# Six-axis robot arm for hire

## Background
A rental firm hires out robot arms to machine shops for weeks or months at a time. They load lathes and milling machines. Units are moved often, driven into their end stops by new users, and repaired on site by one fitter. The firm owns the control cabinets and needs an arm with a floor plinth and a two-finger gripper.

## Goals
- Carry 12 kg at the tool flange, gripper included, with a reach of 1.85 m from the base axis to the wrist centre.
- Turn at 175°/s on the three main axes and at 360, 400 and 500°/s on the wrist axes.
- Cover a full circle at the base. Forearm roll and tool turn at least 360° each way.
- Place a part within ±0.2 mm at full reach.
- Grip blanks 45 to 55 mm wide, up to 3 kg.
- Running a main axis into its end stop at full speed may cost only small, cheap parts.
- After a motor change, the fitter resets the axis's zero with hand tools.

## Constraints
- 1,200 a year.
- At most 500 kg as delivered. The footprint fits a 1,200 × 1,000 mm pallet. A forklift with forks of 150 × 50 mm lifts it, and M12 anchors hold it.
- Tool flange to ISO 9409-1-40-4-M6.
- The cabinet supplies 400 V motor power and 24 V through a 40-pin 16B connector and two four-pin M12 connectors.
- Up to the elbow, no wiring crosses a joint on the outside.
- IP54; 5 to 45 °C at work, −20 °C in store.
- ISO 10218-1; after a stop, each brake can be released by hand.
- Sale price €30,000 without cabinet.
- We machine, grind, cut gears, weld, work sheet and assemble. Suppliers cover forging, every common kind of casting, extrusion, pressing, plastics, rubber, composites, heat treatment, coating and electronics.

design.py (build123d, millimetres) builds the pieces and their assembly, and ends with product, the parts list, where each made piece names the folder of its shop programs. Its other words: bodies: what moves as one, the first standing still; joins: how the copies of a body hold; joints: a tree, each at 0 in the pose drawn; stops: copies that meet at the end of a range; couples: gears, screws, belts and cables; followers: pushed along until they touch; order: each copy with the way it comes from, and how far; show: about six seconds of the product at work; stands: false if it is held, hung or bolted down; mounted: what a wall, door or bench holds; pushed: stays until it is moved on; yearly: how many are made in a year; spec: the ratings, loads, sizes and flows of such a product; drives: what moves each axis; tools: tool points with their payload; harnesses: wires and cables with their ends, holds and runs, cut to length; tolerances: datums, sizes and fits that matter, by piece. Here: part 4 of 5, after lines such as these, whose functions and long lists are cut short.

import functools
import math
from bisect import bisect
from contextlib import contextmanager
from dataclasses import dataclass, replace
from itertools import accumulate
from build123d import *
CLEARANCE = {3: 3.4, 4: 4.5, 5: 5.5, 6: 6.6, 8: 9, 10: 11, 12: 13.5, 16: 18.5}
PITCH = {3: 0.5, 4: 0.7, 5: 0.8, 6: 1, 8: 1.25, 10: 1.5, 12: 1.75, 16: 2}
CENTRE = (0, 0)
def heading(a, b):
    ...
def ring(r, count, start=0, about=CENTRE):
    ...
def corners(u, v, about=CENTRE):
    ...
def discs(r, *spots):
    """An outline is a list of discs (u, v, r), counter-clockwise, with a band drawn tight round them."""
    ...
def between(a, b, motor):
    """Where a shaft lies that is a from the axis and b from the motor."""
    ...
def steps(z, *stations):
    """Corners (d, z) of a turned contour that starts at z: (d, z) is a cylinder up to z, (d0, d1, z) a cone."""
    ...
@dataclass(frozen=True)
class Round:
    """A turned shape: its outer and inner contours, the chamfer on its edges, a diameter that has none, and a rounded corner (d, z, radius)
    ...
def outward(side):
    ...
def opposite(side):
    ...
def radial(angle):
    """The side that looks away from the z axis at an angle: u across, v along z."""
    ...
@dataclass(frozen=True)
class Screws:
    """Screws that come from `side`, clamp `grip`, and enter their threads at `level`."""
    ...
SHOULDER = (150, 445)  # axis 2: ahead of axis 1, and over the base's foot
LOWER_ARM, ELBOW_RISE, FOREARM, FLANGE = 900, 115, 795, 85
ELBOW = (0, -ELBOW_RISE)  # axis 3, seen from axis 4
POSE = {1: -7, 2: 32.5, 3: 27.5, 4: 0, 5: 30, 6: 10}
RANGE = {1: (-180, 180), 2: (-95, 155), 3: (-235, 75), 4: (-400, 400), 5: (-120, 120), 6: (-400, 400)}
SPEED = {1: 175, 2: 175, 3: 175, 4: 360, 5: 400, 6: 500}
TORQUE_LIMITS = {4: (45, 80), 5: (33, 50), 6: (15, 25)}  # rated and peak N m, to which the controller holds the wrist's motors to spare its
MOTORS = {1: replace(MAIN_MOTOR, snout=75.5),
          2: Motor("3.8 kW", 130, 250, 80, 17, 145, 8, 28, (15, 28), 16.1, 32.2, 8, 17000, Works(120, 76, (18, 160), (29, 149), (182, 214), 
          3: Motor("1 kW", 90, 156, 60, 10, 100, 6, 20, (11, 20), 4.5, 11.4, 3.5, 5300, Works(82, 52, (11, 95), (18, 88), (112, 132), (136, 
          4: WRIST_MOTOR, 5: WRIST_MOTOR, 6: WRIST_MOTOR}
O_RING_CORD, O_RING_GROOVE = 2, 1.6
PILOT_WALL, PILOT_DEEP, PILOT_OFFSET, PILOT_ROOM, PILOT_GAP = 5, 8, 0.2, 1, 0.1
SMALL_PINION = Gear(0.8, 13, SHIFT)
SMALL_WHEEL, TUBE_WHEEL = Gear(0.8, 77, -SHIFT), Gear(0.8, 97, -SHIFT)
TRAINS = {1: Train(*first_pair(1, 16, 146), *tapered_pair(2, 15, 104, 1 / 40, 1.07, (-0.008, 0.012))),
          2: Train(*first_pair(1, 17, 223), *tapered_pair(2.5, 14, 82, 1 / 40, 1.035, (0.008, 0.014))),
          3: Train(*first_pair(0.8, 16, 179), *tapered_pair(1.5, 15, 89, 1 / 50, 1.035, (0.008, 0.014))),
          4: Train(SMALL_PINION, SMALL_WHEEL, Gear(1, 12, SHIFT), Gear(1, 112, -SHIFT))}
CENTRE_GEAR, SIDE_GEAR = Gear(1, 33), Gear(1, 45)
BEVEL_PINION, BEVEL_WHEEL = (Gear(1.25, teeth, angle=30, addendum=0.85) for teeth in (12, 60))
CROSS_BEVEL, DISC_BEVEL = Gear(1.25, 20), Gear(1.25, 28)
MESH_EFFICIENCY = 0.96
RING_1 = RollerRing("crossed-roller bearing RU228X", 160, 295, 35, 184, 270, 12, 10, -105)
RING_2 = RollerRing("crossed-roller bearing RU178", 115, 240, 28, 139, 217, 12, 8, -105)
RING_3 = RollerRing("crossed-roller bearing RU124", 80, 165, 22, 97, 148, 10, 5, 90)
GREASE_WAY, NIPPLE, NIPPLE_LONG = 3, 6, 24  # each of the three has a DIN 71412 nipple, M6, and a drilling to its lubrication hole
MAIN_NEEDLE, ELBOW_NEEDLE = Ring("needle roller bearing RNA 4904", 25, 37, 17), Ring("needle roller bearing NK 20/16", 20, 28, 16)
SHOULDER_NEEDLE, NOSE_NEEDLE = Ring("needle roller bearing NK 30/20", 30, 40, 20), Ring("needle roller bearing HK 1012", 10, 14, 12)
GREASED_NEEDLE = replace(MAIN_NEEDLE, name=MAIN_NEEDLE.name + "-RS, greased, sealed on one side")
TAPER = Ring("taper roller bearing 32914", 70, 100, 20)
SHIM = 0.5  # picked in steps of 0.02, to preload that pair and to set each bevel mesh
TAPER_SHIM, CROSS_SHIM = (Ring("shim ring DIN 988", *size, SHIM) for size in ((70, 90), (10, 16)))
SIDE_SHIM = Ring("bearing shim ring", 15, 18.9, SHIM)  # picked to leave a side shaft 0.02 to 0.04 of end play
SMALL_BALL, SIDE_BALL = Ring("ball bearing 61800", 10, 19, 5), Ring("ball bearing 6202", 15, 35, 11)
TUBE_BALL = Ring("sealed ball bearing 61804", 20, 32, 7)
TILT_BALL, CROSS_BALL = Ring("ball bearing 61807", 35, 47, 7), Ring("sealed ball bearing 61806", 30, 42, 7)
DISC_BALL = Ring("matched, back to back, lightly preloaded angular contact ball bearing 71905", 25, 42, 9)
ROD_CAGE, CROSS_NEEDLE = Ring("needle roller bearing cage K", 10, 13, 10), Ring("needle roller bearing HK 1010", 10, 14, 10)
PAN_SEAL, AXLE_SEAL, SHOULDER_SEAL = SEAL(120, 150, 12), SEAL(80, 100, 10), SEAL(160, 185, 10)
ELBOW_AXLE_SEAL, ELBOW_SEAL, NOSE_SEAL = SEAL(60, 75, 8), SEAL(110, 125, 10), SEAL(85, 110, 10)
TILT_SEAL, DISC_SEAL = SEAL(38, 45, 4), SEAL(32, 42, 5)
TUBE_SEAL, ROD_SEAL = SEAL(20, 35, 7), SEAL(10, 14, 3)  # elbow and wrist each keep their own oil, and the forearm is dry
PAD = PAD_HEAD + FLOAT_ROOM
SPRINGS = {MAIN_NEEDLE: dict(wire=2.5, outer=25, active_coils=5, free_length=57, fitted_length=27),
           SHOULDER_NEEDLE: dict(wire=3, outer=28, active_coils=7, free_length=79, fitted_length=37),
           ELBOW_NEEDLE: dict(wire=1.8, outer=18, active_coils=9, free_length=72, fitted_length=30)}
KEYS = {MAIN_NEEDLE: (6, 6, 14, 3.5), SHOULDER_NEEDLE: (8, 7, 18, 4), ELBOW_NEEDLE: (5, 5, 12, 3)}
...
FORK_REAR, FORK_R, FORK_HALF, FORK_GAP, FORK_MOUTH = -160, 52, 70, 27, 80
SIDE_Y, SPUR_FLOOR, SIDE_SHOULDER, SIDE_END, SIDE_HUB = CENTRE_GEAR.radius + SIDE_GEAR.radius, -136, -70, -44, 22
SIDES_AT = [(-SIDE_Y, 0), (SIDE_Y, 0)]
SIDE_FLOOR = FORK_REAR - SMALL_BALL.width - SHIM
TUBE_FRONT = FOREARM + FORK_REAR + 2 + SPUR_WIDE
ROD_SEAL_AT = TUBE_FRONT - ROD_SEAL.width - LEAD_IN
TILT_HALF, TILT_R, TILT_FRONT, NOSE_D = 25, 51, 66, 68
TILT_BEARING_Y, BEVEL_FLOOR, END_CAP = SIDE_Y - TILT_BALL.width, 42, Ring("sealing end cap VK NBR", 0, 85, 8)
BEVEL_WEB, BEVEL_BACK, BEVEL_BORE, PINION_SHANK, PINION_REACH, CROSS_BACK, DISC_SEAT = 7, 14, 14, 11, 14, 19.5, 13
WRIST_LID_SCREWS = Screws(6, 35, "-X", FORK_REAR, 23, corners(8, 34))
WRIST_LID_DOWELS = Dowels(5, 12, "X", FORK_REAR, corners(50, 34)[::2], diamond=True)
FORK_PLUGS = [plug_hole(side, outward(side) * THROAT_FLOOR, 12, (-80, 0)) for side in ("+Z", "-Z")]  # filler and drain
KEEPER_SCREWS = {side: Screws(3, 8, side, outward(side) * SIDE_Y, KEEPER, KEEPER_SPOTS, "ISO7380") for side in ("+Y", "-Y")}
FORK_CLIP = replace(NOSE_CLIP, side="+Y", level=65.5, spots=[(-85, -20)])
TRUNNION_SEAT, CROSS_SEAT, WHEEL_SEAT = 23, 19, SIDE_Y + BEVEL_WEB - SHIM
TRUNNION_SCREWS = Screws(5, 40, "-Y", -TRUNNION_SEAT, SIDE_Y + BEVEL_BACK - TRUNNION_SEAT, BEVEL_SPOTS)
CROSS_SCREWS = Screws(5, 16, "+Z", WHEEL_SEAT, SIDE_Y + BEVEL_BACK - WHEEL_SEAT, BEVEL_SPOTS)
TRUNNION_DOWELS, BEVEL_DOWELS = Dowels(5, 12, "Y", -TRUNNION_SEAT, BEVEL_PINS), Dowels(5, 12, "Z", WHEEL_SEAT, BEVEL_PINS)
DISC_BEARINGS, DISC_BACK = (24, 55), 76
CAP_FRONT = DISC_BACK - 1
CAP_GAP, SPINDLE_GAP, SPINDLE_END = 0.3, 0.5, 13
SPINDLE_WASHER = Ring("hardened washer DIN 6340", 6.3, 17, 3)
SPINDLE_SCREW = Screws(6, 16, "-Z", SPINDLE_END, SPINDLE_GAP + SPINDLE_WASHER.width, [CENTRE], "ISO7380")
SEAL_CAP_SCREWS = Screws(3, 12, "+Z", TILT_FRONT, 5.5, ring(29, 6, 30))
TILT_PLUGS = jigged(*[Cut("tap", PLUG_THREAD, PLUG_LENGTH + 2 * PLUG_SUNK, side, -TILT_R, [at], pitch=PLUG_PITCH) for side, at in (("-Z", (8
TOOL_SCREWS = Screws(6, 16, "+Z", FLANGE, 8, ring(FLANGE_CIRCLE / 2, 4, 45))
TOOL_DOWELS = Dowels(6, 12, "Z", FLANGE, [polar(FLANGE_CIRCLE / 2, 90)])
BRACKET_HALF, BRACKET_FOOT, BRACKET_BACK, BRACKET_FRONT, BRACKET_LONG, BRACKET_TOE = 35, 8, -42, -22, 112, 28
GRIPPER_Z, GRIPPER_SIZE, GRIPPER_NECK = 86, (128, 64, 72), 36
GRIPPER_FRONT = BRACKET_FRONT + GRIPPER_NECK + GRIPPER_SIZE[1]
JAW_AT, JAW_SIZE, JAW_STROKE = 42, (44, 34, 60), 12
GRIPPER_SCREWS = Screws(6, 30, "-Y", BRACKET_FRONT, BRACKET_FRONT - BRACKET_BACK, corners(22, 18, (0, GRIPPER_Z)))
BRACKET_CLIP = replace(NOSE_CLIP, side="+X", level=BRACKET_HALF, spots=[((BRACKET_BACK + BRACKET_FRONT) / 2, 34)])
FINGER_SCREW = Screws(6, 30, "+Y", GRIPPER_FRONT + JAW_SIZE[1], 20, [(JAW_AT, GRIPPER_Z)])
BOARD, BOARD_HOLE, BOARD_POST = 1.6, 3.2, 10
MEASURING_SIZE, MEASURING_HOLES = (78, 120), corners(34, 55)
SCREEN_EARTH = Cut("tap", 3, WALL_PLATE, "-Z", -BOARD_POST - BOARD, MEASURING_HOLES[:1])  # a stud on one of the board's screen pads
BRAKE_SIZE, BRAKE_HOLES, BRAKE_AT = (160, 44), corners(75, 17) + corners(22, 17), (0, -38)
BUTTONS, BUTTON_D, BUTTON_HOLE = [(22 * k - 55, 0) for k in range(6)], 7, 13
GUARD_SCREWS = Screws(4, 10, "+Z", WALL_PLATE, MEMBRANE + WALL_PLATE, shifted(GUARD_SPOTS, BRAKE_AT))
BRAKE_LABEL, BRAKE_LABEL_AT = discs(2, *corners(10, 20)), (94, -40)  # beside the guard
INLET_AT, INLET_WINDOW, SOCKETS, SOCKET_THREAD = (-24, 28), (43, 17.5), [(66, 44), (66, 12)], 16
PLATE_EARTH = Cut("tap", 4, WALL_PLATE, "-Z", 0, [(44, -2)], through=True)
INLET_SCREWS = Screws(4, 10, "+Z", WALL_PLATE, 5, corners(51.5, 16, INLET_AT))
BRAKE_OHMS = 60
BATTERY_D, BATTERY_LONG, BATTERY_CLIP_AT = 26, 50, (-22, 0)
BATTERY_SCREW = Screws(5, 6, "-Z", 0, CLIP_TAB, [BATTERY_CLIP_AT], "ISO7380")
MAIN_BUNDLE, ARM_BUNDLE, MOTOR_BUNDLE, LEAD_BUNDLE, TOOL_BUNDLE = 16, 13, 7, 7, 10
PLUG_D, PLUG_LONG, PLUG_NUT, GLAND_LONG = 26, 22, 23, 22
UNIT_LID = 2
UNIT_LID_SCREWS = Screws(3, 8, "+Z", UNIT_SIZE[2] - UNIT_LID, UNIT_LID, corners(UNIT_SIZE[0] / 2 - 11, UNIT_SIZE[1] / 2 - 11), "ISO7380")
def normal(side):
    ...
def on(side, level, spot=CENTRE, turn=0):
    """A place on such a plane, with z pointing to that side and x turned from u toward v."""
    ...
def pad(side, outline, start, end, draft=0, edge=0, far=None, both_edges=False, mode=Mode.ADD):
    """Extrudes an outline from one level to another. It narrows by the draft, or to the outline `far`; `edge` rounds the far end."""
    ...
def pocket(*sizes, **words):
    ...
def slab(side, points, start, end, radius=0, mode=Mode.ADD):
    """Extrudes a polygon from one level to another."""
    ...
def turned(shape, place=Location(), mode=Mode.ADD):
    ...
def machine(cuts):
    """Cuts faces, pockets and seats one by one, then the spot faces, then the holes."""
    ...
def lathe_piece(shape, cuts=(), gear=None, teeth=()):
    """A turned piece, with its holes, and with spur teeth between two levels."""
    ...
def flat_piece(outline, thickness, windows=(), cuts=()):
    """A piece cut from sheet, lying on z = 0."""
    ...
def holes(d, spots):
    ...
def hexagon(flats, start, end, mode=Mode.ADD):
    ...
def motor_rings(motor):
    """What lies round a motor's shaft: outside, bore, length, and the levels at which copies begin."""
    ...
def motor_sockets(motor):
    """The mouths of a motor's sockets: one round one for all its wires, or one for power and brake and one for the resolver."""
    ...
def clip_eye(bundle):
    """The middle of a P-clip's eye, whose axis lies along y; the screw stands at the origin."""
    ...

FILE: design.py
def make_motor_plug():
    """An M23 plug. The nut of its back shell grips and seals the conduit."""
    with BuildPart() as plug:
        turned(Round(steps(0, (PLUG_D, 12), (PLUG_D - 5, PLUG_LONG)), steps(0, (PLUG_NUT, 9), (0, PLUG_LONG))))
        hexagon(PLUG_NUT, 14, PLUG_LONG - 1)
    return plug.part


def post_stud(d):
    return {3: WALL_PLATE, 5: POST_STUD}[d]


def make_post(d, length):
    with BuildPart() as post:
        hexagon({3: 5.5, 5: POST_FLATS}[d], 0, length)
        pad("Z", discs(d / 2), 0, -post_stud(d))
        pocket("Z", discs(d / 2), length, length - 2.4 * d)
    return post.part


def make_power_inlet():
    """A heavy-duty bulkhead housing, size 16B, with its insert."""
    with BuildPart() as inlet:
        pad("Z", discs(4, *corners(53.5, 17.5)), 0, INLET_SCREWS.grip)
        pad("Z", discs(5, *corners(41.5, 16.5)), 0, 29)
        pocket("Z", discs(3, *corners(40, 15)), 29, 16)
        pad("Z", discs(3, *corners(INLET_WINDOW[0] - 4, INLET_WINDOW[1] - 4)), 0, -8)
        machine([replace(INLET_SCREWS, level=0, spots=shifted(INLET_SCREWS.spots, [-u for u in INLET_AT])).holes()])
    return inlet.part


def make_signal_socket():
    with BuildPart() as socket:
        turned(Round(steps(-9, (SOCKET_THREAD, 0), (12, 16)), steps(-9, (0, 7), (8.5, 16))))
        hexagon(19, 0, 4)
    return socket.part


def make_earth_stud(d=4):
    with BuildPart() as stud:
        pad("Z", discs(d / 2), -WALL_PLATE, 14)
        hexagon(2 * d, 0, 5)
        hexagon({3: 5.5, 4: 7}[d], 6.5, 9.5)
    return stud.part


def make_brake_button():
    with BuildPart() as button:
        Box(12, 12, 6, align=(Align.CENTER, Align.CENTER, Align.MIN))
        pad("Z", discs(BUTTON_D / 2), 6, BOARD_POST + WALL_PLATE, edge=1)
    return button.part


def make_battery():
    return lathe_piece(Round(steps(-BATTERY_LONG / 2, (BATTERY_D, BATTERY_LONG / 2)), edge=1))


def unit_outline(inset=0):
    return discs(8 - inset, *corners(UNIT_SIZE[0] / 2 - 8, UNIT_SIZE[1] / 2 - 8))


def make_control_unit():
    bolts = replace(UNIT_SCREWS, side="+Z", level=0, spots=shifted(UNIT_SCREWS.spots, [-u for u in UNIT_AT]))
    with BuildPart() as unit:
        pad("Z", unit_outline(), 0, UNIT_SIZE[2], edge=2)
        pocket("Z", unit_outline(5), UNIT_SIZE[2], UNIT_LID_SCREWS.level)
        machine([bolts.holes(), bolts.sunk(UNIT_SIZE[2]), UNIT_LID_SCREWS.tapped()])
    return unit.part


def make_control_unit_lid():
    return flat_piece(unit_outline(5.3), UNIT_LID, holes(CLEARANCE[3], UNIT_LID_SCREWS.spots))


def jaw_guide(play=0, stroke=0):
    """The tongue of a jaw; with the stroke, the slot that it runs in."""
    return corners(10 + stroke / 2, 12 + play, (JAW_AT - stroke / 2, GRIPPER_Z))


def make_gripper():
    wide, long, high = GRIPPER_SIZE
    with BuildPart() as gripper:
        pad("Y", discs(4, *corners(28, 22, (0, GRIPPER_Z))), BRACKET_FRONT, GRIPPER_FRONT - long)
        pad("Y", discs(4, *corners(wide / 2 - 4, high / 2 - 4, (0, GRIPPER_Z))), GRIPPER_FRONT - long, GRIPPER_FRONT, edge=2,
            both_edges=True)
        for way in (-1, 1):
            slab("Y", [(way * u, v) for u, v in jaw_guide(0.05, JAW_STROKE)][::way], GRIPPER_FRONT, GRIPPER_FRONT - 12.1,
                 mode=Mode.SUBTRACT)
        slab("Y", corners(JAW_AT + 1, 6, (0, GRIPPER_Z)), GRIPPER_FRONT - 11, GRIPPER_FRONT - 19, mode=Mode.SUBTRACT)
        machine([GRIPPER_SCREWS.tapped()])
    return gripper.part


def make_jaw():
    wide, long, high = JAW_SIZE
    with BuildPart() as jaw:
        pad("Y", discs(4, *corners(wide / 2 - 4, high / 2 - 4, (JAW_AT, GRIPPER_Z))), GRIPPER_FRONT + 0.1, GRIPPER_FRONT + long, edge=3)
        slab("Y", jaw_guide(), GRIPPER_FRONT + 1, GRIPPER_FRONT - 12)
        rack = [(JAW_AT, 11), (JAW_AT - 8, 11), (JAW_AT - 8, 13), (-20, 13), (-20, 18), (JAW_AT, 18)]
        slab("Z", [(x, GRIPPER_FRONT - depth) for x, depth in rack], GRIPPER_Z + 0.3, GRIPPER_Z + 5.5)
        machine([FINGER_SCREW.tapped()])
    return jaw.part


# ---------------------------------------------------------------- how it goes together

ORANGE = "#d8401f paint"
PLACES, BODIES, BOUGHT, JOINS, JOINTS, COUPLES, DRIVES, ORDER = {}, {}, {}, [], [], [], [], []
SIZES = {1: "Main", 2: "Shoulder", 3: "Elbow"}
LINKS = SIZES | {1: "Base"}
BENCHES = [ORDER]  # the steps go to the last of these


def buy(name, what, grams=0, finish="", material="", threads=()):
    BOUGHT[name] = {key: value for key, value in dict(bought=what, grams=grams, finish=finish, material=material,
                                                      threads=list(threads)).items() if value}
    return name


def thread(male, d, start, end, pitch=0, place=Location()):
    return {"male": male, "d": d, "pitch": pitch or PITCH[d],
            **{key: list((place * Pos(0, 0, z)).position) for key, z in (("from", start), ("to", end))}}


def tapped_holes(cut):
    return [thread(False, cut.size, 0, -cut.depth, place=on(cut.side, cut.level, spot)) for spot in cut.spots]


def ring_grams(bearing, density):
    return round(math.pi / 4000 * (bearing.outer ** 2 - bearing.bore ** 2) * bearing.width * density, 1)


@dataclass(frozen=True)
class Body:
    """What moves as one, and the place from which its pieces are measured."""
    name: str
    place: Location
    joint: str = ""

    def at(self, place):
        return replace(self, place=self.place * place)

    def point(self, *xyz):
        return [round(v, 4) for v in (self.place * Pos(*xyz or (0, 0, 0))).position]

    def way(self, side):
        """A side, or a vector, in the product's frame."""
        return [round(v, 8) for v in (self.place * Pos(side if isinstance(side, tuple) else normal(side))).position - self.place.position]

    def hinge(self, joint, moves, side, level=0, spot=CENTRE, **words):
        JOINTS.append({"name": joint, "type": "hinge", "on": self.name, "moves": moves, "at": self.at(on(side, level, spot)).point(),
                       "axis": self.way(side), **words})
        return Body(moves, self.place, joint)

    def axis(self, number, moves, side, level=0):
        turn = Rot(*normal(side) * POSE[number])
        return self.hinge(f"axis {number}", moves, side, level, range=[end - POSE[number] for end in RANGE[number]]).at(turn)

    def shaft(self, name, side, level, spot=CENTRE):
        return self.hinge(name, name, side, level, spot)

    def follows(self, driver, ratio, *between):
        COUPLES.append({"follows": self.joint, "drive": driver.joint, "ratio": ratio, "between": list(between)})

    def copy(self, name, place=Location(), into=None):
        """One more copy of a piece, pressed into or onto another if that is named."""
        PLACES.setdefault(name, []).append(self.place * place)
        copy = f"{name}-{len(PLACES[name])}"
        BODIES.setdefault(self.name, []).append(copy)
        JOINS.extend([[copy, into, "press"]] if into else [])  # shrink fits too
        return copy

    def step(self, copies, side=None, travel=300):
        """A step of the order: from a side, or along a list of moves."""
        way = {"path": [self.way(move) for move in side]} if isinstance(side, list) else {"from": self.way(side), "travel": travel} if side else {}
        BENCHES[-1].append({"put": copies, **way})
        return copies

    def put(self, name, side=None, place=Location(), into=None, travel=300):
        return self.step([self.copy(name, place, into)], side, travel)[0]

    def row(self, name, side, level, spots, into=None, travel=60, path=None):
        return self.step([self.copy(name, on(side, level, spot), into) for spot in spots], path or side, travel)

    def liner(self, name, side, level, spot, axle):
        JOINS.append([*self.row(name, side, level, [spot], axle), axle, "snap"])

    @contextmanager
    def group(self, name, side, travel=300):
        """What is put together on a bench of its own, and then comes as one."""
        BENCHES.append([])
        yield
        ORDER.append({"group": name, "steps": BENCHES.pop()})
        self.step(["@" + name], side, travel)

    def screws(self, screws, path=None):
        size = f"M{screws.d}x{screws.length}"
        kind, grade = {"ISO4762": ("Screw", 12.9), "ISO7380": ("Button screw", 10.9), "ISO4017": ("Bolt", 8.8)}[screws.standard]
        name = buy(f"{kind} {size}", f"{screws.standard} {size} {grade} with locking patch")
        return self.row(name, screws.side, screws.seat, screws.spots, travel=screws.length + 40, path=path)

    def dowels(self, dowels, sign, into):
        size, side = f"{dowels.d}x{dowels.length}", sign + dowels.axis
        foot, grams = dowels.level - outward(side) * dowels.length / 2, dowels.d ** 2 * dowels.length / 162
        what = (f"hardened dowel pin ISO 8735 {size}, with pulling thread", round(grams), "steel") if dowels.hardened else ("ISO2338 " + size,)
        self.row(buy("Dowel " + size, *what), side, foot, dowels.spots[:1] if dowels.diamond else dowels.spots, into)
        if dowels.diamond:
            first, second = dowels.spots
            self.put(buy("Diamond pin " + size, f"diamond dowel pin {size}, hardened and ground, shank r6", round(0.8 * grams, 1), "steel"),
                     side, on(side, foot, second, heading(first, second)), into, 60)

    def bearing(self, bearing, side, level, spot=CENTRE, housing=None, turning=None, shaft=None, cage=None):
        """A bearing that comes from a side and stops at a level; its inner ring goes with the turning body."""
        parts = [("outer", self, housing, 2.2 if cage else 3.9), ("inner", turning, shaft, 1.6), *[("cage", cage, None, 1.5)] * bool(cage)]
        label = "Bearing " + bearing.name.split()[-1]
        return self.step([replace(body, place=self.place).copy(buy(f"{label} {part}", bearing.name, ring_grams(bearing, density), "steel",
                                                                   "bearing steel 100Cr6"), on(side, level, spot), into)
                          for part, body, into, density in parts], side, 120)

    def roller_ring(self, bearing, place, turning, inner_place, side):
        label = "Bearing " + bearing.name.split()[-1]
        return self.step([body.copy(buy(f"{label} {part}", bearing.name + " UU CC0, sealed on both sides, preloaded", ring_grams(bearing, density),
                                        ORANGE, "bearing steel 100Cr6", threads), at) for part, body, at, density, threads in (
            ("outer", self, place, 3.8, ()),
            ("inner", turning, inner_place, 2.9,
             tapped_holes(replace(PAN_SCREWS, level=bearing.width).tapped(bearing.width)) * (bearing == RING_1)))], side)

    def needles(self, bearing, side, level, spot=CENTRE, into=None, kind="Needle bearing"):
        size = f"{bearing.bore}x{bearing.outer}x{bearing.width}"
        return self.put(buy(f"{kind} {size}", f"{bearing.name}, {size}", ring_grams(bearing, 5.5), "steel", "bearing steel 100Cr6"),
                        side, on(side, level, spot), into, 60)

    def seal(self, seal, side, level, spot, into, oil_behind=False):
        """A seal that comes from a side and stops at a level. Its lip points to the oil."""
        size = f"{seal.bore}x{seal.outer}x{seal.width}"
        place = on(opposite(side), level + outward(side) * seal.width, spot) if oil_behind else on(side, level, spot)
        return self.put(buy("Seal " + size, f"{seal.name} {size}", ring_grams(seal, 1.3), "black rubber", "rubber NBR"), side, place, into, 100)

    def shim(self, name, shim, side, level):
        self.put(buy(name, f"{shim.name}, {shim.bore} x {shim.outer}", ring_grams(shim, 7.85), "steel"), side, on(side, level), travel=60)

    def nipple(self, hole):
        self.row(buy("Grease nipple", "grease nipple DIN 71412 A M6, long", 5, "zinc steel", threads=[thread(True, NIPPLE, 0, -5.5)]),
                 hole.side, hole.level, hole.spots, travel=20)

    def oil_plugs(self, hole):
        plug = buy("Oil plug", "taper screw plug DIN 906 M10x1, with sealant", 4, "zinc steel",
                   threads=[thread(True, PLUG_THREAD, 0, -PLUG_LENGTH, PLUG_PITCH)])
        self.row(plug, hole.side, hole.level, hole.spots, travel=20)

    def earth_stud(self, hole, name="Earth stud"):
        self.row(buy(name, f"earth stud M{hole.size} with nut", hole.size, "brass", threads=[thread(True, hole.size, 0, -WALL_PLATE)]),
                 hole.side, hole.level, hole.spots)

    def posts(self, d, length, side, level, spots):
        size = f"M{d}x{length}"
        threads = [thread(True, d, 0, -post_stud(d)), thread(False, d, length, length - 2.4 * d)]
        self.row(buy("Spacer post " + size, f"hexagon spacer {size}, male and female", round(length * d * d / 58, 1), "zinc steel",
                     threads=threads), side, level, spots)

    def glands(self, d, side, level, spots):
        hose = " for screened liquid-tight conduit, IP67: it clamps the wires, seals on the hose and earths its braid"
        return self.row(buy(f"Gland M{d}", f"cable gland M{d}x1.5" + hose * (d == GLAND_THREAD),
                            2 * d, ORANGE, "brass C360", [thread(True, d, 0, -8, 1.5)]), side, level, spots, travel=30)

    def clip(self, bundle, screw, turn, path=None):
        """A P-clip under its screw. Gives the copy and the place of its eye."""
        place = on(screw.side, screw.level, screw.spots[0], turn)
        clip = self.put(buy(f"Cable clip {bundle}", f"rubber-lined P-clip DIN 3016, {bundle} x {CLIP_WIDE}", bundle // 2, "zinc steel"),
                        path or screw.side, place, travel=30)
        self.screws(screw)
        return clip, self.at(place * Pos(clip_eye(bundle)))

    def thrust_pad(self, axis, side, spot):
        """The spring and the pad that feed an intermediate shaft."""
        stage, out = STAGES[axis], outward(side)
        self.put(SIZES[axis] + " spring", side, on(side, stage.end - out * (PAD + SPRINGS[stage.needle]["fitted_length"]), spot), travel=80)
        self.put(SIZES[axis] + " thrust pad", side, on(side, stage.end - out * PAD, spot), travel=80)


def meshing(gear, turn, at, mate, mate_at):
    """The turn at which a mate's gap meets a tooth of the gear."""
    line = heading(at, mate_at)
    return line + 180 - (0.5 - (line - turn) * gear.teeth / 360) * 360 / mate.teeth


MOTOR_NAMES = {1: "Base motor", 2: "Shoulder motor", 3: "Elbow motor", 4: "Wrist motor", 5: "Wrist motor", 6: "Wrist motor"}
MOTOR_SHARES = {"case": 0.31, "stator": 0.34, "rotor": 0.2, "brake": 0.11, "resolver": 0.02, "bearing": 0.01}
PINIONS = {1: "Main pinion", 2: "Shoulder pinion", 3: "Elbow pinion", 4: "Short pinion", 5: "Long pinion", 6: "Short pinion"}
MOTOR_SOCKETS = {}


def fit_motor(link, axis, spot, wheel, gear, mesh, drivers, ratio, turn=0):
    """A motor with its pinion, against a wheel.

    A wheel in the forearm is also turned by the axes that its train passes: these are its drivers (body, share of its turn).
    """
    motor, screws, name = MOTORS[axis], MOTOR_SCREWS[axis], MOTOR_NAMES[axis]
    side, flange = "+" + screws.side[1], on(screws.side, screws.level, spot, turn)
    chain = [link]
    for label in [f"motor {axis} front bearing", f"motor {axis} rear bearing"][:len(drivers) - 1] + [f"rotor {axis}"]:
        chain.append(chain[-1].shaft(label, side, screws.level, spot))
    rotor, carriers = chain[-1], (chain[1:-1] or [link]) * 2
    what = f"AC servo motor {motor.rating}, 400 V, {motor.rated} Nm, {motor.amps} A, with 24 V brake, resolver and shaft seal" + ", long nose" * (axis == 1)
    part = lambda kind, finish="steel", threads=(): buy(f"{name} {kind}", what, round(motor.grams * MOTOR_SHARES[kind]), finish,
                                                        threads=threads)
    shell = part("case", ORANGE, [thread(True, PLUG_NUT, 0, 8, 1, *motor_sockets(motor))]) if axis < 3 else part("case", "black paint")
    bore = motor.pilot - 2 * O_RING_GROOVE
    if axis < 4:
        shaft_at = {1: SHAFT_1_AT, 2: SHAFT_2_AT, 3: SHAFT_3_AT}[axis]
        link.put("Elbow pilot ring" if axis == 3 else "Main pilot ring", screws.side,
                 on(screws.side, screws.level - PILOT_DEEP, pilot_centre(spot, shaft_at), heading(spot, shaft_at) - 90), travel=60)
    with link.group(f"motor {axis}", screws.side, 150):
        case, spindle = link.copy(shell, flange), rotor.copy(part("rotor"), flange)
        inside = [(carriers[k] if kind == "bearing" else link).copy(part(kind, "copper" if kind == "stator" else "steel"),
                                                                    flange * Pos(0, 0, z))
                  for kind, (*_, levels) in motor_rings(motor).items() for k, z in enumerate(levels)]
        seal = link.copy(buy(f"{name} seal", what, ring_grams(motor.seal, 1.3), "black rubber", "rubber NBR"), flange * on("-Z", motor.seal_floor))
        link.step([case, spindle, *inside, seal])
        link.put(buy(f"O-ring {motor.pilot}", f"ORING {bore}x{O_RING_CORD}"), opposite(screws.side), flange * Pos(0, 0, -4), travel=100)
        pinion = rotor.put(PINIONS[axis], opposite(screws.side), on(screws.side, screws.level, spot, mesh) * Pos(0, 0, motor.shaft_end),
                           spindle, 40)
    link.screws(screws)
    for body, (driver, share) in zip(chain[1:], drivers):
        body.follows(driver, -share * gear.teeth / TRAINS[min(axis, 4)].pinion.teeth, pinion, wheel)
    gain = ratio * MESH_EFFICIENCY ** max(axis - 2, 2)
    rated, peak = TORQUE_LIMITS.get(axis, (round(motor.rated * gain), round(motor.peak * gain)))
    DRIVES.append({"joint": f"axis {axis}", "by": [inside[0], spindle], "rated": rated, "peak": peak, "speed": SPEED[axis], "brake": True,
                   **({"with": f"axis {axis - 1}"} if axis > 4 else {})})  # motor 6 turns with axis 4 as well
    MOTOR_SOCKETS[axis] = case, [link.at(flange * mouth) for mouth in motor_sockets(motor)]


def fit_final_wheel(body, axis, axle):
    """The final wheel on its axle, along z."""
    stage = STAGES[axis]
    wheel = body.at(Pos(0, 0, stage.wheel))
    wheel.dowels(WHEEL_DOWELS[axis], "+", axle)
    wheel.put(SIZES[axis] + " final wheel", "+Z", travel=120)
    wheel.screws(WHEEL_SCREWS[axis])


def fit_intermediate(link, axis, side, centre, spot, motor_at, output, sense):
    """The intermediate shaft of a main axis, which comes from a side, and its keyed wheel, which goes on warm while an anvil backs the shaft's foot.

    Gives what the motor needs to know of it.
    """
    train, stage, along = TRAINS[axis], STAGES[axis], "+" + side[1]
    turn = meshing(train.final, POSE[axis] if axis == 3 else -POSE[axis], centre, train.shaft, spot)
    body = link.shaft(f"shaft {axis}", along, stage.wheel, spot).at(on(along, 0, spot, turn))
    shaft = body.put(LINKS[axis] + " pinion shaft", side[0] + "Z", travel=200)
    wide, high, long, deep = KEYS[stage.needle]
    body.put(buy(f"Key {wide}x{long}", f"parallel key DIN 6885 A {wide}x{high}x{long}", round(wide * high * long / 140, 1), "steel"),
             "+X", on("+X", stage.seat / 2 - deep, (0, stage.shoulder + stage.hub[1] / 2)), shaft, 20)
    wheel = body.put(LINKS[axis] + " intermediate wheel", "+Z", Pos(0, 0, stage.shoulder), shaft, 60)
    body.follows(output, sense * train.final.teeth / train.shaft.teeth, shaft, SIZES[axis] + " final wheel-1")
    return link, axis, motor_at, wheel, train.wheel, meshing(train.wheel, turn, spot, train.pinion, motor_at), [(body, 1)], train.ratio


def fit_crush_cups(link, axis):
    for stop in STOPS[axis]:
        link.row(SIZES[axis] + " crush cup", stop.plane(), 0, [CENTRE])
        if axis == 2:
            link.screws(guide_screw(stop))
        elif stop in LUGS[axis]:
            size = f"M{stop.screw}x{TIE_ROD}"
            link.row(buy("Tie rod", f"ROD {size} with thread lock"), stop.plane(1), (TIE_ROD - stop.wide) / 2, [CENTRE], travel=TIE_ROD)


def fit_train(link, arm, axis, housing, output, sense):
    """The intermediate shaft of axis 2 or 3, the axle with its wheel, the lid over them, and the crossed-roller bearing."""
    name, at, spot, gap, seat, bearing, inner_seal, seal, screws, dowels, ring_screws = {
        2: ("Shoulder", SHOULDER, SHAFT_2_AT, FRAME_GAP, RING_2_SEAT, RING_2, AXLE_SEAL, SHOULDER_SEAL, RING_LID_2_SCREWS,
            RING_LID_2_DOWELS, RING_2_SCREWS),
        3: ("Elbow", ELBOW, SHAFT_3_AT, ELBOW_GAP, RING_3_SEAT, RING_3, ELBOW_AXLE_SEAL, ELBOW_SEAL, RING_LID_3_SCREWS, RING_LID_3_DOWELS,
            RING_3_SCREWS)}[axis]
    link.seal(inner_seal, "-Y", gap[0] - 2, at, housing)
    link.needles(STAGES[axis].needle, "-Y", STAGES[axis].neck, spot, housing)
    train = fit_intermediate(link, axis, "-Y", at, spot, at, output, sense)
    with link.group(f"axle {axis}", "-Y", 100):
        hub = arm.at(on("+Y", 0))
        axle = hub.put(name + " axle")
        fit_final_wheel(hub, axis, axle)
        hub.nipple(grease_way(axis)[0])
        hub.liner({2: "Main liner", 3: "Elbow liner"}[axis], "+Z", AXLE_ENDS[axis], CENTRE, axle)
    link.dowels(dowels, "-", housing)
    with link.group(f"bearing lid {axis}", "-Y", 100):
        lid = link.put(name + " bearing lid")
        link.seal(seal, "-Y", seat + 3 + seal.width, at, lid, oil_behind=True)
        link.needles(STAGES[axis].needle, "+Y", STAGES[axis].foot, spot, lid)
        fit_crush_cups(link, axis)
    link.screws(screws)
    link.roller_ring(bearing, on("-Y", seat, at, heading(at, ring_screws.spots[0])), arm, on("-Y", seat), "-Y")
    link.screws(ring_screws)
    return train


# the links, each on the one before
BASE = Body("base", Pos(0, 0, PLINTH_HIGH) * Rot(0, 0, -90))
FRAME = BASE.axis(1, "frame", "+Z", RING_1_TOP)
ARM = FRAME.at(Pos(SHOULDER[0], 0, SHOULDER[1])).axis(2, "lower arm", "+Y", RING_2_SEAT)
ARM_TOP = ARM.at(Pos(0, 0, LOWER_ARM))
HEAD = ARM_TOP.axis(3, "elbow", "+Y", RING_3_SEAT).at(Pos(0, 0, ELBOW_RISE))
FORE = HEAD.axis(4, "forearm", "+X", TAPERS[1])
WRIST = FORE.at(Pos(FOREARM, 0, 0))
TILT = WRIST.axis(5, "tilt housing", "+Y")
DISC = TILT.axis(6, "tool disc", "+X", DISC_BEARINGS[1])
ALONG_X = on("+X", 0)  # lays a round piece along the forearm
TOOL = DISC.at(on("+X", FLANGE))
UNIT = HEAD.at(on("+Y", UNIT_LEVEL, UNIT_AT))
REAR, LEFT, RIGHT = (BASE.at(on(wall, GASKET_SET)) for wall in (REAR_WALL, LEFT_WALL, RIGHT_WALL))

def build_axis_1():
    base = BASE.put("Base")
    stop = BASE.hinge("stop pin", "stop pin", "+X", STOP_AT, (0, STOP_PIVOT), range=[-STOP_TILT, STOP_TILT]).at(Pos(STOP_AT, 0, STOP_PIVOT))
    pin = stop.put("Stop pin", "+Z", travel=60)
    stop.row(buy("Stop buffer", f"polyurethane buffer sleeve {STOP_D}x{STOP_NECK}x{STOP_BUFFER}", 9, "#6d7a68 plastic", "TPU"), "+Z",
             STOP_SHOULDER, [CENTRE], pin)
    plate = buy("Rating plate", "self-adhesive aluminium rating plate, 100 x 58", 8, "aluminium")
    JOINS.append([BASE.put(plate, radial(sum(RATING_ANGLES) / 2), Rot(0, 0, RATING_ANGLES[0]), travel=60), base, "glue"])
    BASE.dowels(STOP_DOWEL, "+", base)
    BASE.nipple(BASE_NIPPLE[0])
    BASE.roller_ring(RING_1, Pos(0, 0, RING_1_SEAT), FRAME, Pos(0, 0, RING_1_SEAT), "+Z")
    BASE.screws(RING_1_SCREWS)
    pan = FRAME.put("Gear pan", "+Z")
    FRAME.screws(PAN_SCREWS)
    FRAME.row(buy("Core plug", "cup plug DIN 443, 18, with sealant", 4, "zinc steel"), "+Z", PAN_FLOOR - 5.5, PAN_SCREWS.spots, pan)
    FRAME.seal(PAN_SEAL, "+Z", PAN_FLOOR - 14, CENTRE, pan)
    FRAME.needles(MAIN_NEEDLE, "+Z", STAGES[1].foot, SHAFT_1_AT, pan)
    FRAME.oil_plugs(PAN_DRAIN)
    BASE.dowels(AXLE_1_DOWELS, "+", base)
    axle = BASE.put("Base axle", "+Z")
    BASE.screws(AXLE_1_SCREWS)
    for side, level in (("-Z", AXLE_1_SCREWS.seat), ("+Z", AXLE_ENDS[1])):
        BASE.liner("Main liner", side, level, CENTRE, axle)
    fit_final_wheel(BASE, 1, axle)
    with FRAME.group("intermediate shaft 1", "+Z", 200):
        train = fit_intermediate(FRAME, 1, "+Z", CENTRE, SHAFT_1_AT, MOTOR_1_AT, FRAME, 1)
    FRAME.dowels(FRAME_DOWELS, "+", pan)
    with FRAME.group("frame", "+Z"):
        frame = FRAME.put("Frame")
        FRAME.seal(AXLE_SEAL, "-Z", CEILING + AXLE_SEAL.width, CENTRE, frame)
        FRAME.thrust_pad(1, "-Z", SHAFT_1_AT)
        FRAME.needles(GREASED_NEEDLE, "-Z", STAGES[1].end, SHAFT_1_AT, frame, "Sealed needle bearing")
    FRAME.screws(FRAME_SCREWS)
    FRAME.screws(UNDER_SCREWS, [(0, 0, -UNDER_SCREWS.length - 2), (60, -120, 0)])
    FRAME.oil_plugs(FRAME_FILLER)
    FRAME.oil_plugs(BARREL_DRAIN)
    FRAME.oil_plugs(BARREL_FILLER)
    FRAME.glands(GLAND_THREAD, "+Y", GLAND_LEVEL, GLANDS)
    fit_motor(*train, turn=90)


def build_axis_2():
    train = fit_train(FRAME, ARM, 2, "Frame-1", ARM, -1)
    FRAME.dowels(MOTOR_LID_2_DOWELS, "+", "Frame-1")
    with FRAME.group("motor lid 2", "+Y"):
        FRAME.put("Shoulder motor lid")
        FRAME.thrust_pad(2, "-Y", SHAFT_2_AT)
    FRAME.screws(MOTOR_LID_2_SCREWS)
    FRAME.oil_plugs(LID_2_PLUGS)
    fit_motor(*train, turn=180)
    with ARM.group("lower arm", "-Y", 100):
        arm = ARM.put("Lower arm")
        ARM.row(buy("Bumper", "rubber buffer pad 72 x 28 x 12, with two steel bushes", 25, "black rubber", "rubber NBR"), BUMPER_PLANE, 0, [CENTRE])
        ARM.screws(BUMPER_SCREWS)
        for at, level in DAMPERS:
            pin, = ARM.row("Damper pin", "+Y", level, [at], arm)
            ARM.row(buy("Damper", f"polyurethane buffer sleeve {DAMPER_D}x{DAMPER_PIN_D}x{DAMPER_HIGH}", 30,
                        ORANGE.replace("paint", "plastic"), "TPU"), "+Y", level, [at], pin)
    ARM.screws(HUB_2_SCREWS)
    ARM.dowels(HUB_DOWELS[2], "-", "Shoulder axle-1")
    ARM.liner("Main liner", "-Y", HUB_2_SCREWS.seat, CENTRE, "Shoulder axle-1")


def build_axis_3():
    with HEAD.group("elbow", "+Y", 100):
        housing = HEAD.put("Elbow housing")
        train = fit_train(HEAD, ARM_TOP, 3, housing, HEAD, 1)
        HEAD.dowels(MOTOR_LID_3_DOWELS, "+", housing)
        with HEAD.group("motor lid 3", "+Y", 150):
            HEAD.put("Elbow motor lid")
            HEAD.thrust_pad(3, "-Y", SHAFT_3_AT)
        HEAD.screws(MOTOR_LID_3_SCREWS)
        HEAD.oil_plugs(LID_3_PLUG)
        HEAD.oil_plugs(BARREL_3_PLUG)
        fit_motor(*train, turn=180)
    ARM.screws(HUB_3_SCREWS)
    ARM_TOP.dowels(HUB_DOWELS[3], "-", "Elbow axle-1")
    ARM.liner("Elbow liner", "-Y", HUB_3_SCREWS.seat, TOP, "Elbow axle-1")


CROSS = TILT.shaft("cross shaft", "+Y", TILT_HALF)
SIDE_5 = WRIST.shaft("side shaft 5", "+X", SIDE_SHOULDER, SIDES_AT[0])
SIDE_6_CAGE = WRIST.shaft("side shaft 6 cage", "+X", SIDE_SHOULDER, SIDES_AT[1])
SIDE_6 = SIDE_6_CAGE.shaft("side shaft 6", "+X", SIDE_SHOULDER, SIDES_AT[1])
TUBE = FORE.shaft("drive tube", "+X", FOREARM_REAR)
ROD_CAGES = TUBE.shaft("drive rod cages", "+X", TUBE_REAR)
ROD = ROD_CAGES.shaft("drive rod", "+X", TUBE_REAR)
BEVEL_RATIO, SIDE_RATIO, DISC_RATIO = BEVEL_WHEEL.teeth / BEVEL_PINION.teeth, SIDE_GEAR.teeth / CENTRE_GEAR.teeth, DISC_BEVEL.teeth / CROSS_BEVEL.teeth


def build_forearm():
    train = TRAINS[4]
    shaft_4 = HEAD.shaft("shaft 4", "+X", SHAFT_4_ENDS[0], SHAFT_4_AT)
    HEAD.bearing(SMALL_BALL, "+X", SHAFT_4_ENDS[0] - SMALL_BALL.width, SHAFT_4_AT, "Elbow housing-1", shaft_4, "Forearm pinion shaft-1")
    with HEAD.group("intermediate shaft 4", [(10, 0, 0), (0, -SHAFT_4_AT[0], -SHAFT_4_AT[1] + 10), (150, 0, 0)]):
        shaft = shaft_4.put("Forearm pinion shaft", place=on("+X", 0, SHAFT_4_AT, meshing(train.final, POSE[4], CENTRE, train.shaft, SHAFT_4_AT)))
        wheel_4 = shaft_4.put("Small wheel", "-X", on("-X", SHAFT_4_ENDS[0] + SMALL_HUB, SHAFT_4_AT), shaft, 40)
    HEAD.dowels(NOSE_DOWELS, "+", "Elbow housing-1")
    with HEAD.group("forearm", "+X", 150):
        nose = HEAD.put("Nose", place=ALONG_X)
        HEAD.needles(NOSE_NEEDLE, "-X", SHAFT_4_ENDS[1] + NOSE_NEEDLE.width, SHAFT_4_AT, nose)
        HEAD.bearing(TAPER, "+X", TAPERS[1], CENTRE, nose, FORE, "Forearm-1")
        HEAD.seal(NOSE_SEAL, "+X", NOSE_END - 12, CENTRE, nose, oil_behind=True)
        forearm = FORE.put("Forearm", "+X", ALONG_X, travel=150)
        HEAD.bearing(TAPER, "-X", TAPERS[0] + TAPER.width, CENTRE, nose, FORE, forearm)
        FORE.bearing(TUBE_BALL, "-X", FOREARM_REAR + TUBE_BALL.width, CENTRE, forearm, TUBE, "Drive tube-1")
        FORE.at(ALONG_X).dowels(WHEEL_4_DOWELS, "-", forearm)
        FORE.shim("Shim", TAPER_SHIM, "-X", TAPERS[0])
        final = FORE.put("Forearm wheel", "-X", ALONG_X, travel=60)
        FORE.at(ALONG_X).screws(WHEEL_4_SCREWS)
        drive_tube = TUBE.put("Drive tube", "+X", ALONG_X, travel=560)
        FORE.bearing(TUBE_BALL, "+X", TUBE_BEARING, CENTRE, forearm, TUBE, drive_tube)
        FORE.seal(TUBE_SEAL, "-X", TUBE_SEALS[0], CENTRE, final)
        FORE.seal(TUBE_SEAL, "+X", TUBE_SEALS[1], CENTRE, forearm)
        wheel_5 = TUBE.put("Tube wheel", "-X", on("+X", TUBE_REAR), drive_tube, 40)
        TUBE.put("Tube gear", "+X", on("-X", TUBE_FRONT), drive_tube, 40)
        ROD_CAGES.needles(ROD_CAGE, "-X", TUBE_REAR + ROD_CAGE.width + 0.1)
        ROD_CAGES.needles(ROD_CAGE, "+X", ROD_SEAL_AT - ROD_CAGE.width - 0.1)
        rod = ROD.put("Drive rod", "+X", ALONG_X, travel=600)
        TUBE.seal(ROD_SEAL, "+X", ROD_SEAL_AT, CENTRE, drive_tube)
        wheel_6 = ROD.put("Small wheel", "-X", on("+X", TUBE_REAR - SMALL_HUB), rod, 40)
        ROD.put("Rod gear", "+X", on("-X", TUBE_FRONT + SPUR_WIDE + 2), rod, 40)
    HEAD.screws(NOSE_SCREWS)
    HEAD.oil_plugs(ELBOW_PLUGS)
    HEAD.glands(LEAD_THREAD, "+X", ELBOW_FRONT, [LEAD_AT])
    shaft_4.follows(FORE, -train.final.teeth / train.shaft.teeth, shaft, final)
    wrist_ratio = BEVEL_RATIO * SIDE_RATIO / SMALL_PINION.teeth
    for axis, wheel, gear, at, turn, drivers, ratio in (
            (5, wheel_5, TUBE_WHEEL, CENTRE, POSE[4], [(FORE, 1), (TUBE, 1)], wrist_ratio * TUBE_WHEEL.teeth),
            (6, wheel_6, SMALL_WHEEL, CENTRE, POSE[4], [(FORE, 1), (ROD_CAGES, 0.5), (ROD, 1)],
             wrist_ratio * DISC_RATIO * SMALL_WHEEL.teeth),
            (4, wheel_4, SMALL_WHEEL, SHAFT_4_AT, 0, [(shaft_4, 1)], train.ratio)):
        fit_motor(HEAD, axis, MOTORS_AT[axis], wheel, gear, meshing(gear, turn, at, SMALL_PINION, MOTORS_AT[axis]), drivers, ratio)


def build_tool_spindle(housing):
    with TILT.group("tool spindle", "+X", 100):
        disc = DISC.put("Tool disc", place=ALONG_X)
        with TILT.group("seal cap", "-X", 100):
            TILT.seal(DISC_SEAL, "+X", CAP_FRONT - 6, CENTRE, TILT.put("Seal cap", place=ALONG_X), oil_behind=True)
        TILT.bearing(DISC_BALL, "-X", DISC_BEARINGS[1] + DISC_BALL.width, CENTRE, housing, DISC, disc)
        DISC.put("Inner spacer", "-X", ALONG_X, travel=60)
        TILT.put("Bearing spacer", "-X", ALONG_X, travel=60)
        TILT.bearing(DISC_BALL, "-X", DISC_BEARINGS[0] + DISC_BALL.width, CENTRE, housing, DISC, disc)
        disc_bevel = DISC.put("Disc bevel", "-X", on("+X", 0, CENTRE, 180 / DISC_BEVEL.teeth - POSE[6]), disc, 40)
        DISC.shim("Spindle washer", SPINDLE_WASHER, "-X", SPINDLE_END - SPINDLE_GAP)
        DISC.at(ALONG_X).screws(SPINDLE_SCREW)
    TILT.at(ALONG_X).screws(SEAL_CAP_SCREWS)
    return disc_bevel


def build_tilt_axis(fork):
    """The housing goes into the fork. Cross shaft and trunnion are built up on the bench and come in from the sides, and the spindle last."""
    cross, trunnion = replace(CROSS, place=WRIST.place * on("+Y", 0)), TILT.at(on("-Y", 0))
    with TILT.group("tilt housing", "+X", 150):
        housing = TILT.put("Tilt housing")
        TILT.bearing(CROSS_BALL, "+Y", CROSS_SEAT, CENTRE, housing, CROSS, "Cross shaft-1")
        for plug in TILT_PLUGS:
            TILT.oil_plugs(replace(plug, level=plug.level + PLUG_SUNK))
    with WRIST.group("cross shaft", "+Y", 120):
        shaft = cross.put("Cross shaft")
        cross.shim("Bevel shim", CROSS_SHIM, "-Z", CROSS_BACK + SHIM)
        cross_bevel = cross.put("Cross bevel", "-Z", Rot(0, 0, POSE[5]), shaft, 60)
        WRIST.bearing(TILT_BALL, "+Y", TILT_BEARING_Y, CENTRE, fork, CROSS, shaft)
        cross.dowels(BEVEL_DOWELS, "+", shaft)
    with WRIST.group("trunnion", "-Y", 80):
        stub = trunnion.put("Trunnion")
        TILT.needles(CROSS_NEEDLE, "+Y", -TRUNNION_SEAT - CROSS_NEEDLE.width, into=stub)
        TILT.dowels(TRUNNION_DOWELS, "+", stub)
        WRIST.bearing(TILT_BALL, "-Y", -TILT_BEARING_Y, CENTRE, fork, TILT, stub)
        trunnion.dowels(BEVEL_DOWELS, "+", stub)
    for body, side in ((trunnion, "-Y"), (cross, "+Y")):
        WRIST.row("Bearing keeper", side, outward(side) * SIDE_Y, [CENTRE])
        WRIST.screws(KEEPER_SCREWS[side])
        body.put("Wheel spacer", "+Z", travel=60)
        body.put("Wheel shim", "+Z", Pos(0, 0, WHEEL_SEAT), travel=60)
        body.put("Bevel wheel", "+Z", Pos(0, 0, SIDE_Y), travel=60)
    TILT.screws(TRUNNION_SCREWS)
    cross.screws(CROSS_SCREWS)
    CROSS.follows(DISC, -DISC_RATIO, cross_bevel, build_tool_spindle(housing))


def build_wrist():
    sides = [(SIDE_5, WRIST, SIDES_AT[0], on("+X", FORK_REAR)), (SIDE_6, SIDE_6_CAGE, SIDES_AT[1], on("-X", FORK_REAR + SIDE_HUB))]
    FORE.at(ALONG_X).dowels(WRIST_DOWEL, "+", "Forearm-1")
    with WRIST.group("wrist", "+X", 100):
        fork = WRIST.put("Fork")
        for side in ("-Y", "+Y"):
            WRIST.seal(TILT_SEAL, side, outward(side) * FORK_GAP, CENTRE, fork)
        for body, cage, at, gear_place in sides:
            with WRIST.group(body.name, "-X", 160):
                shaft = body.put("Side shaft", place=on("+X", 0, at))
                WRIST.bearing(SIDE_BALL, "+X", SIDE_SHOULDER, at, fork, body, shaft, cage)
                body.put("Bevel pinion", "+X", on("-X", 0, at, 180 / BEVEL_PINION.teeth - BEVEL_RATIO * POSE[5] * (body is SIDE_5)), shaft,
                         40)
                body.put("Side gear", "-X", Pos(0, *at) * Rot(meshing(CENTRE_GEAR, 0, CENTRE, SIDE_GEAR, at), 0, 0) * gear_place, shaft, 40)
        build_tilt_axis(fork)
        for side in ("-Y", "+Y"):
            WRIST.row(buy("End cap", f"{END_CAP.name} {END_CAP.outer}x{END_CAP.width}", 45, ORANGE, "rubber NBR"), side,
                      outward(side) * (FORK_HALF - END_CAP.width), [CENTRE], fork)
        WRIST.dowels(WRIST_LID_DOWELS, "-", fork)
        with WRIST.group("wrist lid", "-X", 60):
            lid = WRIST.put("Wrist lid")
            for k, (body, _, at, _) in enumerate(sides, 1):
                WRIST.at(Pos(0, *at)).shim("Side shim", SIDE_SHIM, "+X", SIDE_FLOOR)
                WRIST.bearing(SMALL_BALL, "+X", FORK_REAR - SMALL_BALL.width, at, lid, body, f"Side shaft-{k}")
        WRIST.screws(WRIST_LID_SCREWS)
        for plug in FORK_PLUGS:
            WRIST.oil_plugs(plug)
    for way in (-1, 1):
        FORE.at(ALONG_X).screws(replace(WRIST_SCREWS, spots=[spot for spot in WRIST_SCREWS.spots if spot[1] * way > 0]),
                                [(0, 0, -WRIST_SCREWS.length - 2), (0, way * 60, 0)])
    SIDE_5.follows(TILT, -BEVEL_RATIO, "Bevel pinion-1", "Bevel wheel-1")
    TUBE.follows(SIDE_5, -SIDE_RATIO, "Tube gear-1", "Side gear-1")
    SIDE_6_CAGE.follows(TILT, BEVEL_RATIO, "Bevel pinion-2", "Bevel wheel-2")
    SIDE_6.follows(CROSS, BEVEL_RATIO, "Bevel pinion-2", "Bevel wheel-2")
    ROD_CAGES.follows(SIDE_6_CAGE, -2 * SIDE_RATIO, "Rod gear-1", "Side gear-2")  # twice, as the tube under them turns the other way
    ROD.follows(SIDE_6, -SIDE_RATIO, "Rod gear-1", "Side gear-2")


def build_gripper():
    what = "electric parallel gripper, 24 V servo motor with rack and pinion, 24 mm stroke, 300 N"
    TOOL.dowels(replace(TOOL_DOWELS, level=0), "+", "Tool disc-1")
    TOOL.put("Tool bracket", "+Z", travel=60)
    TOOL.screws(replace(TOOL_SCREWS, level=0))
    jaws = [Body(name, TOOL.place * Pos(0, 0, GRIPPER_Z) * Rot(0, turn, 0) * Pos(0, 0, -GRIPPER_Z), name)
            for name, turn in (("left jaw", 0), ("right jaw", 180))]
    body, left, right = TOOL.step([TOOL.copy(buy("Gripper", what, 1500, "#4a3f3c paint", threads=tapped_holes(GRIPPER_SCREWS.tapped()))),
                                   *[jaw.copy(buy("Jaw", what, 250, "black paint", threads=tapped_holes(FINGER_SCREW.tapped())))
                                     for jaw in jaws]], "+Z", 100)
    TOOL.screws(GRIPPER_SCREWS)
    for jaw in jaws:
        JOINTS.append({"name": jaw.name, "type": "slide", "on": TOOL.name, "moves": jaw.name,
                       "at": jaw.point(JAW_AT, GRIPPER_FRONT, GRIPPER_Z), "axis": jaw.way("-X"), "range": [0, JAW_STROKE]})
        jaw.row("Finger", "+Y", FINGER_SCREW.level, FINGER_SCREW.spots)
        jaw.screws(FINGER_SCREW)
    COUPLES.append({"follows": "right jaw", "drive": "left jaw", "ratio": 1, "between": [right, left], "unit": True})
    DRIVES.append({"joint": "left jaw", "by": [body, left], "rated": 300, "peak": 400, "speed": 60, "brake": True})
    unit = buy("Control unit", "gripper control unit, 24 V 3 A, potted, with two M12 sockets", 900, "black plastic",
               threads=tapped_holes(UNIT_LID_SCREWS.tapped()))
    UNIT.put(unit, "+Z", travel=60)
    HEAD.screws(UNIT_SCREWS)
    UNIT.put(buy("Control unit lid", "lid, sold with the gripper control unit", 80, "light grey paint"), "+Z",
             Pos(0, 0, UNIT_LID_SCREWS.level), travel=60)
    UNIT.screws(UNIT_LID_SCREWS)


def build_cable_holds():
    HEAD.row(buy("Deck clamp", f"split cable clamping grommet {DECK_CLAMP_D} x {ARM_BUNDLE}", 8, "black rubber", "rubber NBR"), "+Z",
             ELBOW_DECK, [DECK_CLAMP_AT], "Elbow housing-1")
    for hole, level, into in zip(DUCT, (ELBOW_DECK, LID_FACE), ("Elbow housing-1", "Elbow motor lid-1")):
        HEAD.row(buy("Grommet", f"rubber grommet for a {DUCT_D} hole", 1, "black rubber", "rubber NBR"), hole.side, level, hole.spots, into)
    BASE.earth_stud(BASE_EARTH)
    ARM.earth_stud(ARM_EARTH)
    HEAD.posts(5, HOOD_POST, "+Z", ELBOW_DECK, HOOD_POSTS)
    HEAD.posts(5, BULGE_POST, "+Y", STAGES[3].motor, BULGE_POSTS)
    for axis in (1, 2):
        _, (mouth,) = MOTOR_SOCKETS[axis]
        mouth.put(buy("Motor plug", "M23 hybrid plug, sold with the motor, with an IP67 back shell for screened conduit", 35, ORANGE,
                      threads=[thread(False, PLUG_NUT, 0, 9, 1)]), "+Z", travel=30)
    return {"base": BASE.clip(MAIN_BUNDLE, BASE_CLIP, -90),
            "frame": FRAME.clip(ARM_BUNDLE, FRAME_CLIP, 150, [(0, -2, 0), (-8, 0, -27), (0, -75, 0)]),
            "arm": ARM.clip(ARM_BUNDLE, ARM_CLIP, 0)}


def build_tool_lead_clips():
    return {"nose": HEAD.at(ALONG_X).clip(TOOL_BUNDLE, NOSE_CLIP, 40), "forearm": FORE.at(ALONG_X).clip(TOOL_BUNDLE, FOREARM_CLIP, -35),
            "fork": WRIST.clip(TOOL_BUNDLE, FORK_CLIP, -120), "bracket": TOOL.clip(TOOL_BUNDLE, BRACKET_CLIP, -90)}


def board_screws(spots):
    return Screws(3, 6, "-Z", -BOARD_POST, BOARD, spots)

def build_base_plates():
    rear_screws, left_screws, right_screws = WALL_SCREWS
    for wall, gasket in ((REAR, "Rear gasket"), (LEFT, "Side gasket"), (RIGHT, "Side gasket")):
        wall.put(gasket, "+Z", Pos(0, 0, -GASKET_SET), travel=60)
    with LEFT.group("board plate", "+Z", 80):
        LEFT.put("Board plate")
        LEFT.posts(3, BOARD_POST, "-Z", 0, MEASURING_HOLES)
        LEFT.put("Measuring board", "-Z", on("-Z", -BOARD_POST, turn=180), travel=40)
        LEFT.screws(board_screws(MEASURING_HOLES[1:]))
        LEFT.earth_stud(SCREEN_EARTH, "Screen stud")
    BASE.screws(left_screws)
    with RIGHT.group("battery plate", "+Z", 80):
        RIGHT.put("Battery plate")
        clip, eye = RIGHT.clip(BATTERY_D, BATTERY_SCREW, 0)
        JOINS.append([eye.put(buy("Battery", "backup battery 3.6 V 7.7 Ah, primary, with fuse and lead", 55, "grey plastic"), "+Y",
                              on("+Y", 0), travel=60), clip, "clamp"])
    BASE.screws(right_screws)
    with REAR.group("connector plate", "+Z", 80):
        plate = REAR.put("Connector plate")
        REAR.row(buy("Power inlet", "heavy-duty bulkhead connector 16B, 40 pins, 500 V 10 A", 220, "grey paint"), "+Z",
                 WALL_PLATE, [INLET_AT])
        REAR.screws(INLET_SCREWS)
        REAR.row(buy("Signal socket", "screened M12 panel socket, 4 pins, 4 A", 18, "nickel", threads=[thread(True, SOCKET_THREAD, 0, -9, 1)]), "+Z",
                 WALL_PLATE, SOCKETS)
        REAR.earth_stud(PLATE_EARTH)
        REAR.posts(3, BOARD_POST, "-Z", 0, shifted(BRAKE_HOLES, BRAKE_AT))
        with REAR.group("brake board", "-Z", 40):
            board = REAR.put("Brake board", place=Pos(*BRAKE_AT, -BOARD_POST - BOARD))
            buttons = REAR.row(buy("Brake button", "push button for boards, 12x12, 24 V 2 A", 2, "black plastic"), "+Z", -BOARD_POST, shifted(BUTTONS, BRAKE_AT))
            JOINS.extend([button, board, "solder"] for button in buttons)
        REAR.screws(board_screws(shifted(BRAKE_HOLES, BRAKE_AT)))
        JOINS.append([*REAR.row("Button membrane", "+Z", WALL_PLATE, [BRAKE_AT]), plate, "glue"])
        REAR.row("Button guard", "+Z", WALL_PLATE + MEMBRANE, [BRAKE_AT])
        label = buy("Brake label", "self-adhesive aluminium label, 24 x 44: sling or prop the arm before releasing axis 2 or 3", 1, "aluminium")
        JOINS.append([*REAR.row(label, "+Z", WALL_PLATE, [BRAKE_LABEL_AT]), plate, "glue"])
        REAR.screws(GUARD_SCREWS)
    BASE.screws(rear_screws)
    BASE.row("Floor gasket", "-Z", FLOOR_LEVEL, [CENTRE])
    BASE.row("Floor plate", "-Z", FLOOR_LEVEL - GASKET_SET, [CENTRE])
    BASE.screws(FLOOR_SCREWS)


def build_covers():
    for link, screws, at in ((FRAME, FRAME_HATCH, HATCH_AT), (ARM, ARM_HATCH, ARM_HATCH_AT)):
        link.row("Hatch gasket", "-Y", screws.level, [at], travel=30)
        link.row("Hatch", "-Y", screws.level - GASKET_SET, [at], travel=30)
        link.screws(screws)
    for name, screws, at in (("Shoulder cap", CAP_SCREWS[2], CENTRE), ("Elbow cap", CAP_SCREWS[3], TOP)):
        ARM.row(name + " gasket", "-Y", screws.level, [at])
        ARM.row(name, "-Y", screws.level - GASKET_SET, [at])
        ARM.screws(screws)
    for name, seal, screws in (("Motor cover", "Cover seal", BULGE_SCREWS), ("Hood", "Hood seal", HOOD_SCREWS)):
        with HEAD.group(name.lower(), screws.side, 200):
            cover = HEAD.put(name)
            strip = buy(seal, f"self-adhesive EPDM foam strip {HOOD_WALL} x {GASKET}, for the {name.lower()}", finish="black rubber", material="foam")
            JOINS.append([HEAD.put(strip, opposite(screws.side), travel=200), cover, "glue"])
        HEAD.screws(screws)


def build_plinth():
    with BASE.group("plinth", "-Z", 100):
        plate = BASE.put("Plinth plate", place=Pos(0, 0, -PLINTH_PLATE))
        beams = [BASE.copy("Plinth beam", Pos(0, k * BEAM_PITCH, -PLINTH_HIGH)) for k in (-1, 0, 1)]
        JOINS.extend([beam, plate, "weld"] for beam in BASE.step(beams, "-Z", 60))
        BASE.row("Sleeve", "+Z", 0, FEET[1:])
    BASE.row(buy("Washer", "ISO7089 M16"), "+Z", FOOT_HIGH, FEET, travel=160)
    BASE.screws(FOOT_BOLTS, [(0, 0, 160)])
    return beams


build_axis_1()
build_axis_2()
build_axis_3()
build_forearm()
build_wrist()
build_gripper()
CLIPS, TOOL_CLIPS = build_cable_holds(), build_tool_lead_clips()
build_base_plates()
build_covers()
MOUNTED = build_plinth()


# ---------------------------------------------------------------- wiring
# The drives, contactors and stop circuit stand in the controller's cabinet; a stop cuts the drives and RELEASE, so the brakes close.
#   Motor phases, 400 V, from the cabinet's six drives: power inlet, arm harness, motors (6, 8, 3.5, 1.5, 1.5 and 1.5 A), each with its own earth.
#   Earth: the motors earth frame and elbow through their flanges; base, connector plate and lower arm have studs.
#   +24V_BRAKE and RELEASE, 24 V 2.4 A, each fused in the cabinet: power inlet, brake board (a button for each axis, behind a 3 A fuse), arm harness, brakes (0.4 A each).
#   +24V, 24 V 0.3 A, and the RS-485 bus: signal socket 1, measuring board (fuse 0.5 A), arm harness, the six resolvers and winding sensors.
#   Each resolver has four screened pairs, unbroken from plug to plug. Behind each plug a solder sleeve joins their screens to pin 9, or to pin 15 at motors 1 and 2.
#   The measuring board takes the screens to its four posts, and a stud on one of these has an earth wire. The bus's screen ends in its socket's shell.
#   BAT, 3.6 V: battery, measuring board, which goes on pulsing the resolvers and counting turns without the 24 V.
#   +24V_TOOL, 24 V 3 A, and the CAN bus: signal socket 2, arm harness, control unit, tool lead, the gripper's motor and encoder.

PHASES = {"U": "brown", "V": "black", "W": "grey", "PE": "green-yellow"}
EARTH_WIRE = "1.5 mm2 flex green-yellow"
CORE_COLOURS = ("white", "brown", "green", "yellow", "grey", "pink", "blue", "red", "black")  # DIN 47100, in twisted pairs; the tail of their screens
BRAKE_AMPS, INLET_PITCH, FAN = 24 / BRAKE_OHMS, 7, 30
PAIR_MM2, PAIR_D = 0.08, 1.8  # a fine-stranded pair for torsion, with thin PTFE walls, a served screen and a PTFE tape
TOOL_NETS, TOOL_AMPS = ["+24V_TOOL", "0V_TOOL", "CAN_H", "CAN_L"], [3, 3]
JACKET_END = (-20, *LEAD_AT)  # under the hood, where the control unit's two wires and its pair are spliced to a jacketed cable


def end(copy, place, by, **words):
    """A plug or a wire's end that comes out along a place's z."""
    return {"on": copy, "by": by, "at": place.point(), "out": place.way("+Z"), "row": place.way("+X"), **words}


def hold(copy, place, side="+Y"):
    return {"by": copy, "at": place.point(), "along": place.way(side)}


def through(body, *points):
    return [body.point(*point) for point in points]


def covered(cover, *via):
    return {"via": list(via), "cover": cover}


def screened(start, finish, mm2, d, nets, amps):
    return {"kind": f"{len(nets) // 2 * 2}x{mm2} screened robot cable", "d": d, "from": start, "to": finish,
            "cores": [[net, str(pin), str(pin), colour, current]
                      for pin, (net, colour, current) in enumerate(zip(nets, CORE_COLOURS, amps + [0.05] * len(nets)), 1)]}


def pairs(start, finish, nets, skip=0):
    """The same nets as loose screened pairs, which bear far more twist. At the finish they lie `skip` pins further on."""
    cores = [[net, pin, str(int(pin) + skip), *rest] for net, pin, _, *rest in screened(start, finish, PAIR_MM2, 0, nets, [])["cores"]]
    tail = cores[len(cores) // 2 * 2:]
    return [{"kind": f"2x{PAIR_MM2} screened PTFE robot cable", "d": PAIR_D, "from": start, "to": finish, "cores": cores[k:k + 2] + tail * (k == 0)}
            for k in range(0, len(cores) - 1, 2)]


def inlet_contacts(pins):
    """Contacts at the back of the power inlet's insert, which has ten columns of four."""
    back = REAR.at(on("-Z", WALL_PLATE - 8, INLET_AT))
    return end("Power inlet-1", back, "ferrule",
               pins={str(pin): back.point((4.5 - (pin - 1) // 4) * INLET_PITCH, ((pin - 1) % 4 - 1.5) * INLET_PITCH, 0) for pin in pins})


def socket_contacts(number):
    back = REAR.at(on("-Z", WALL_PLATE - 9, SOCKETS[number - 1]))
    return end(f"Signal socket-{number}", back, "solder",
               pins={str(pin): back.point(*spot, 0) for pin, spot in enumerate(ring(3, 4, 45), 1)})


def earth_ring(copy, link, hole, turn):
    """A ring terminal on an earth stud; its wire leaves at an angle in the stud's face."""
    stud = link.at(on(hole.side, hole.level, hole.spots[0], turn))
    return end(copy, stud.at(on("+X", 0, (0, 5))), f"ring M{hole.size}", row=stud.way("+Z"))
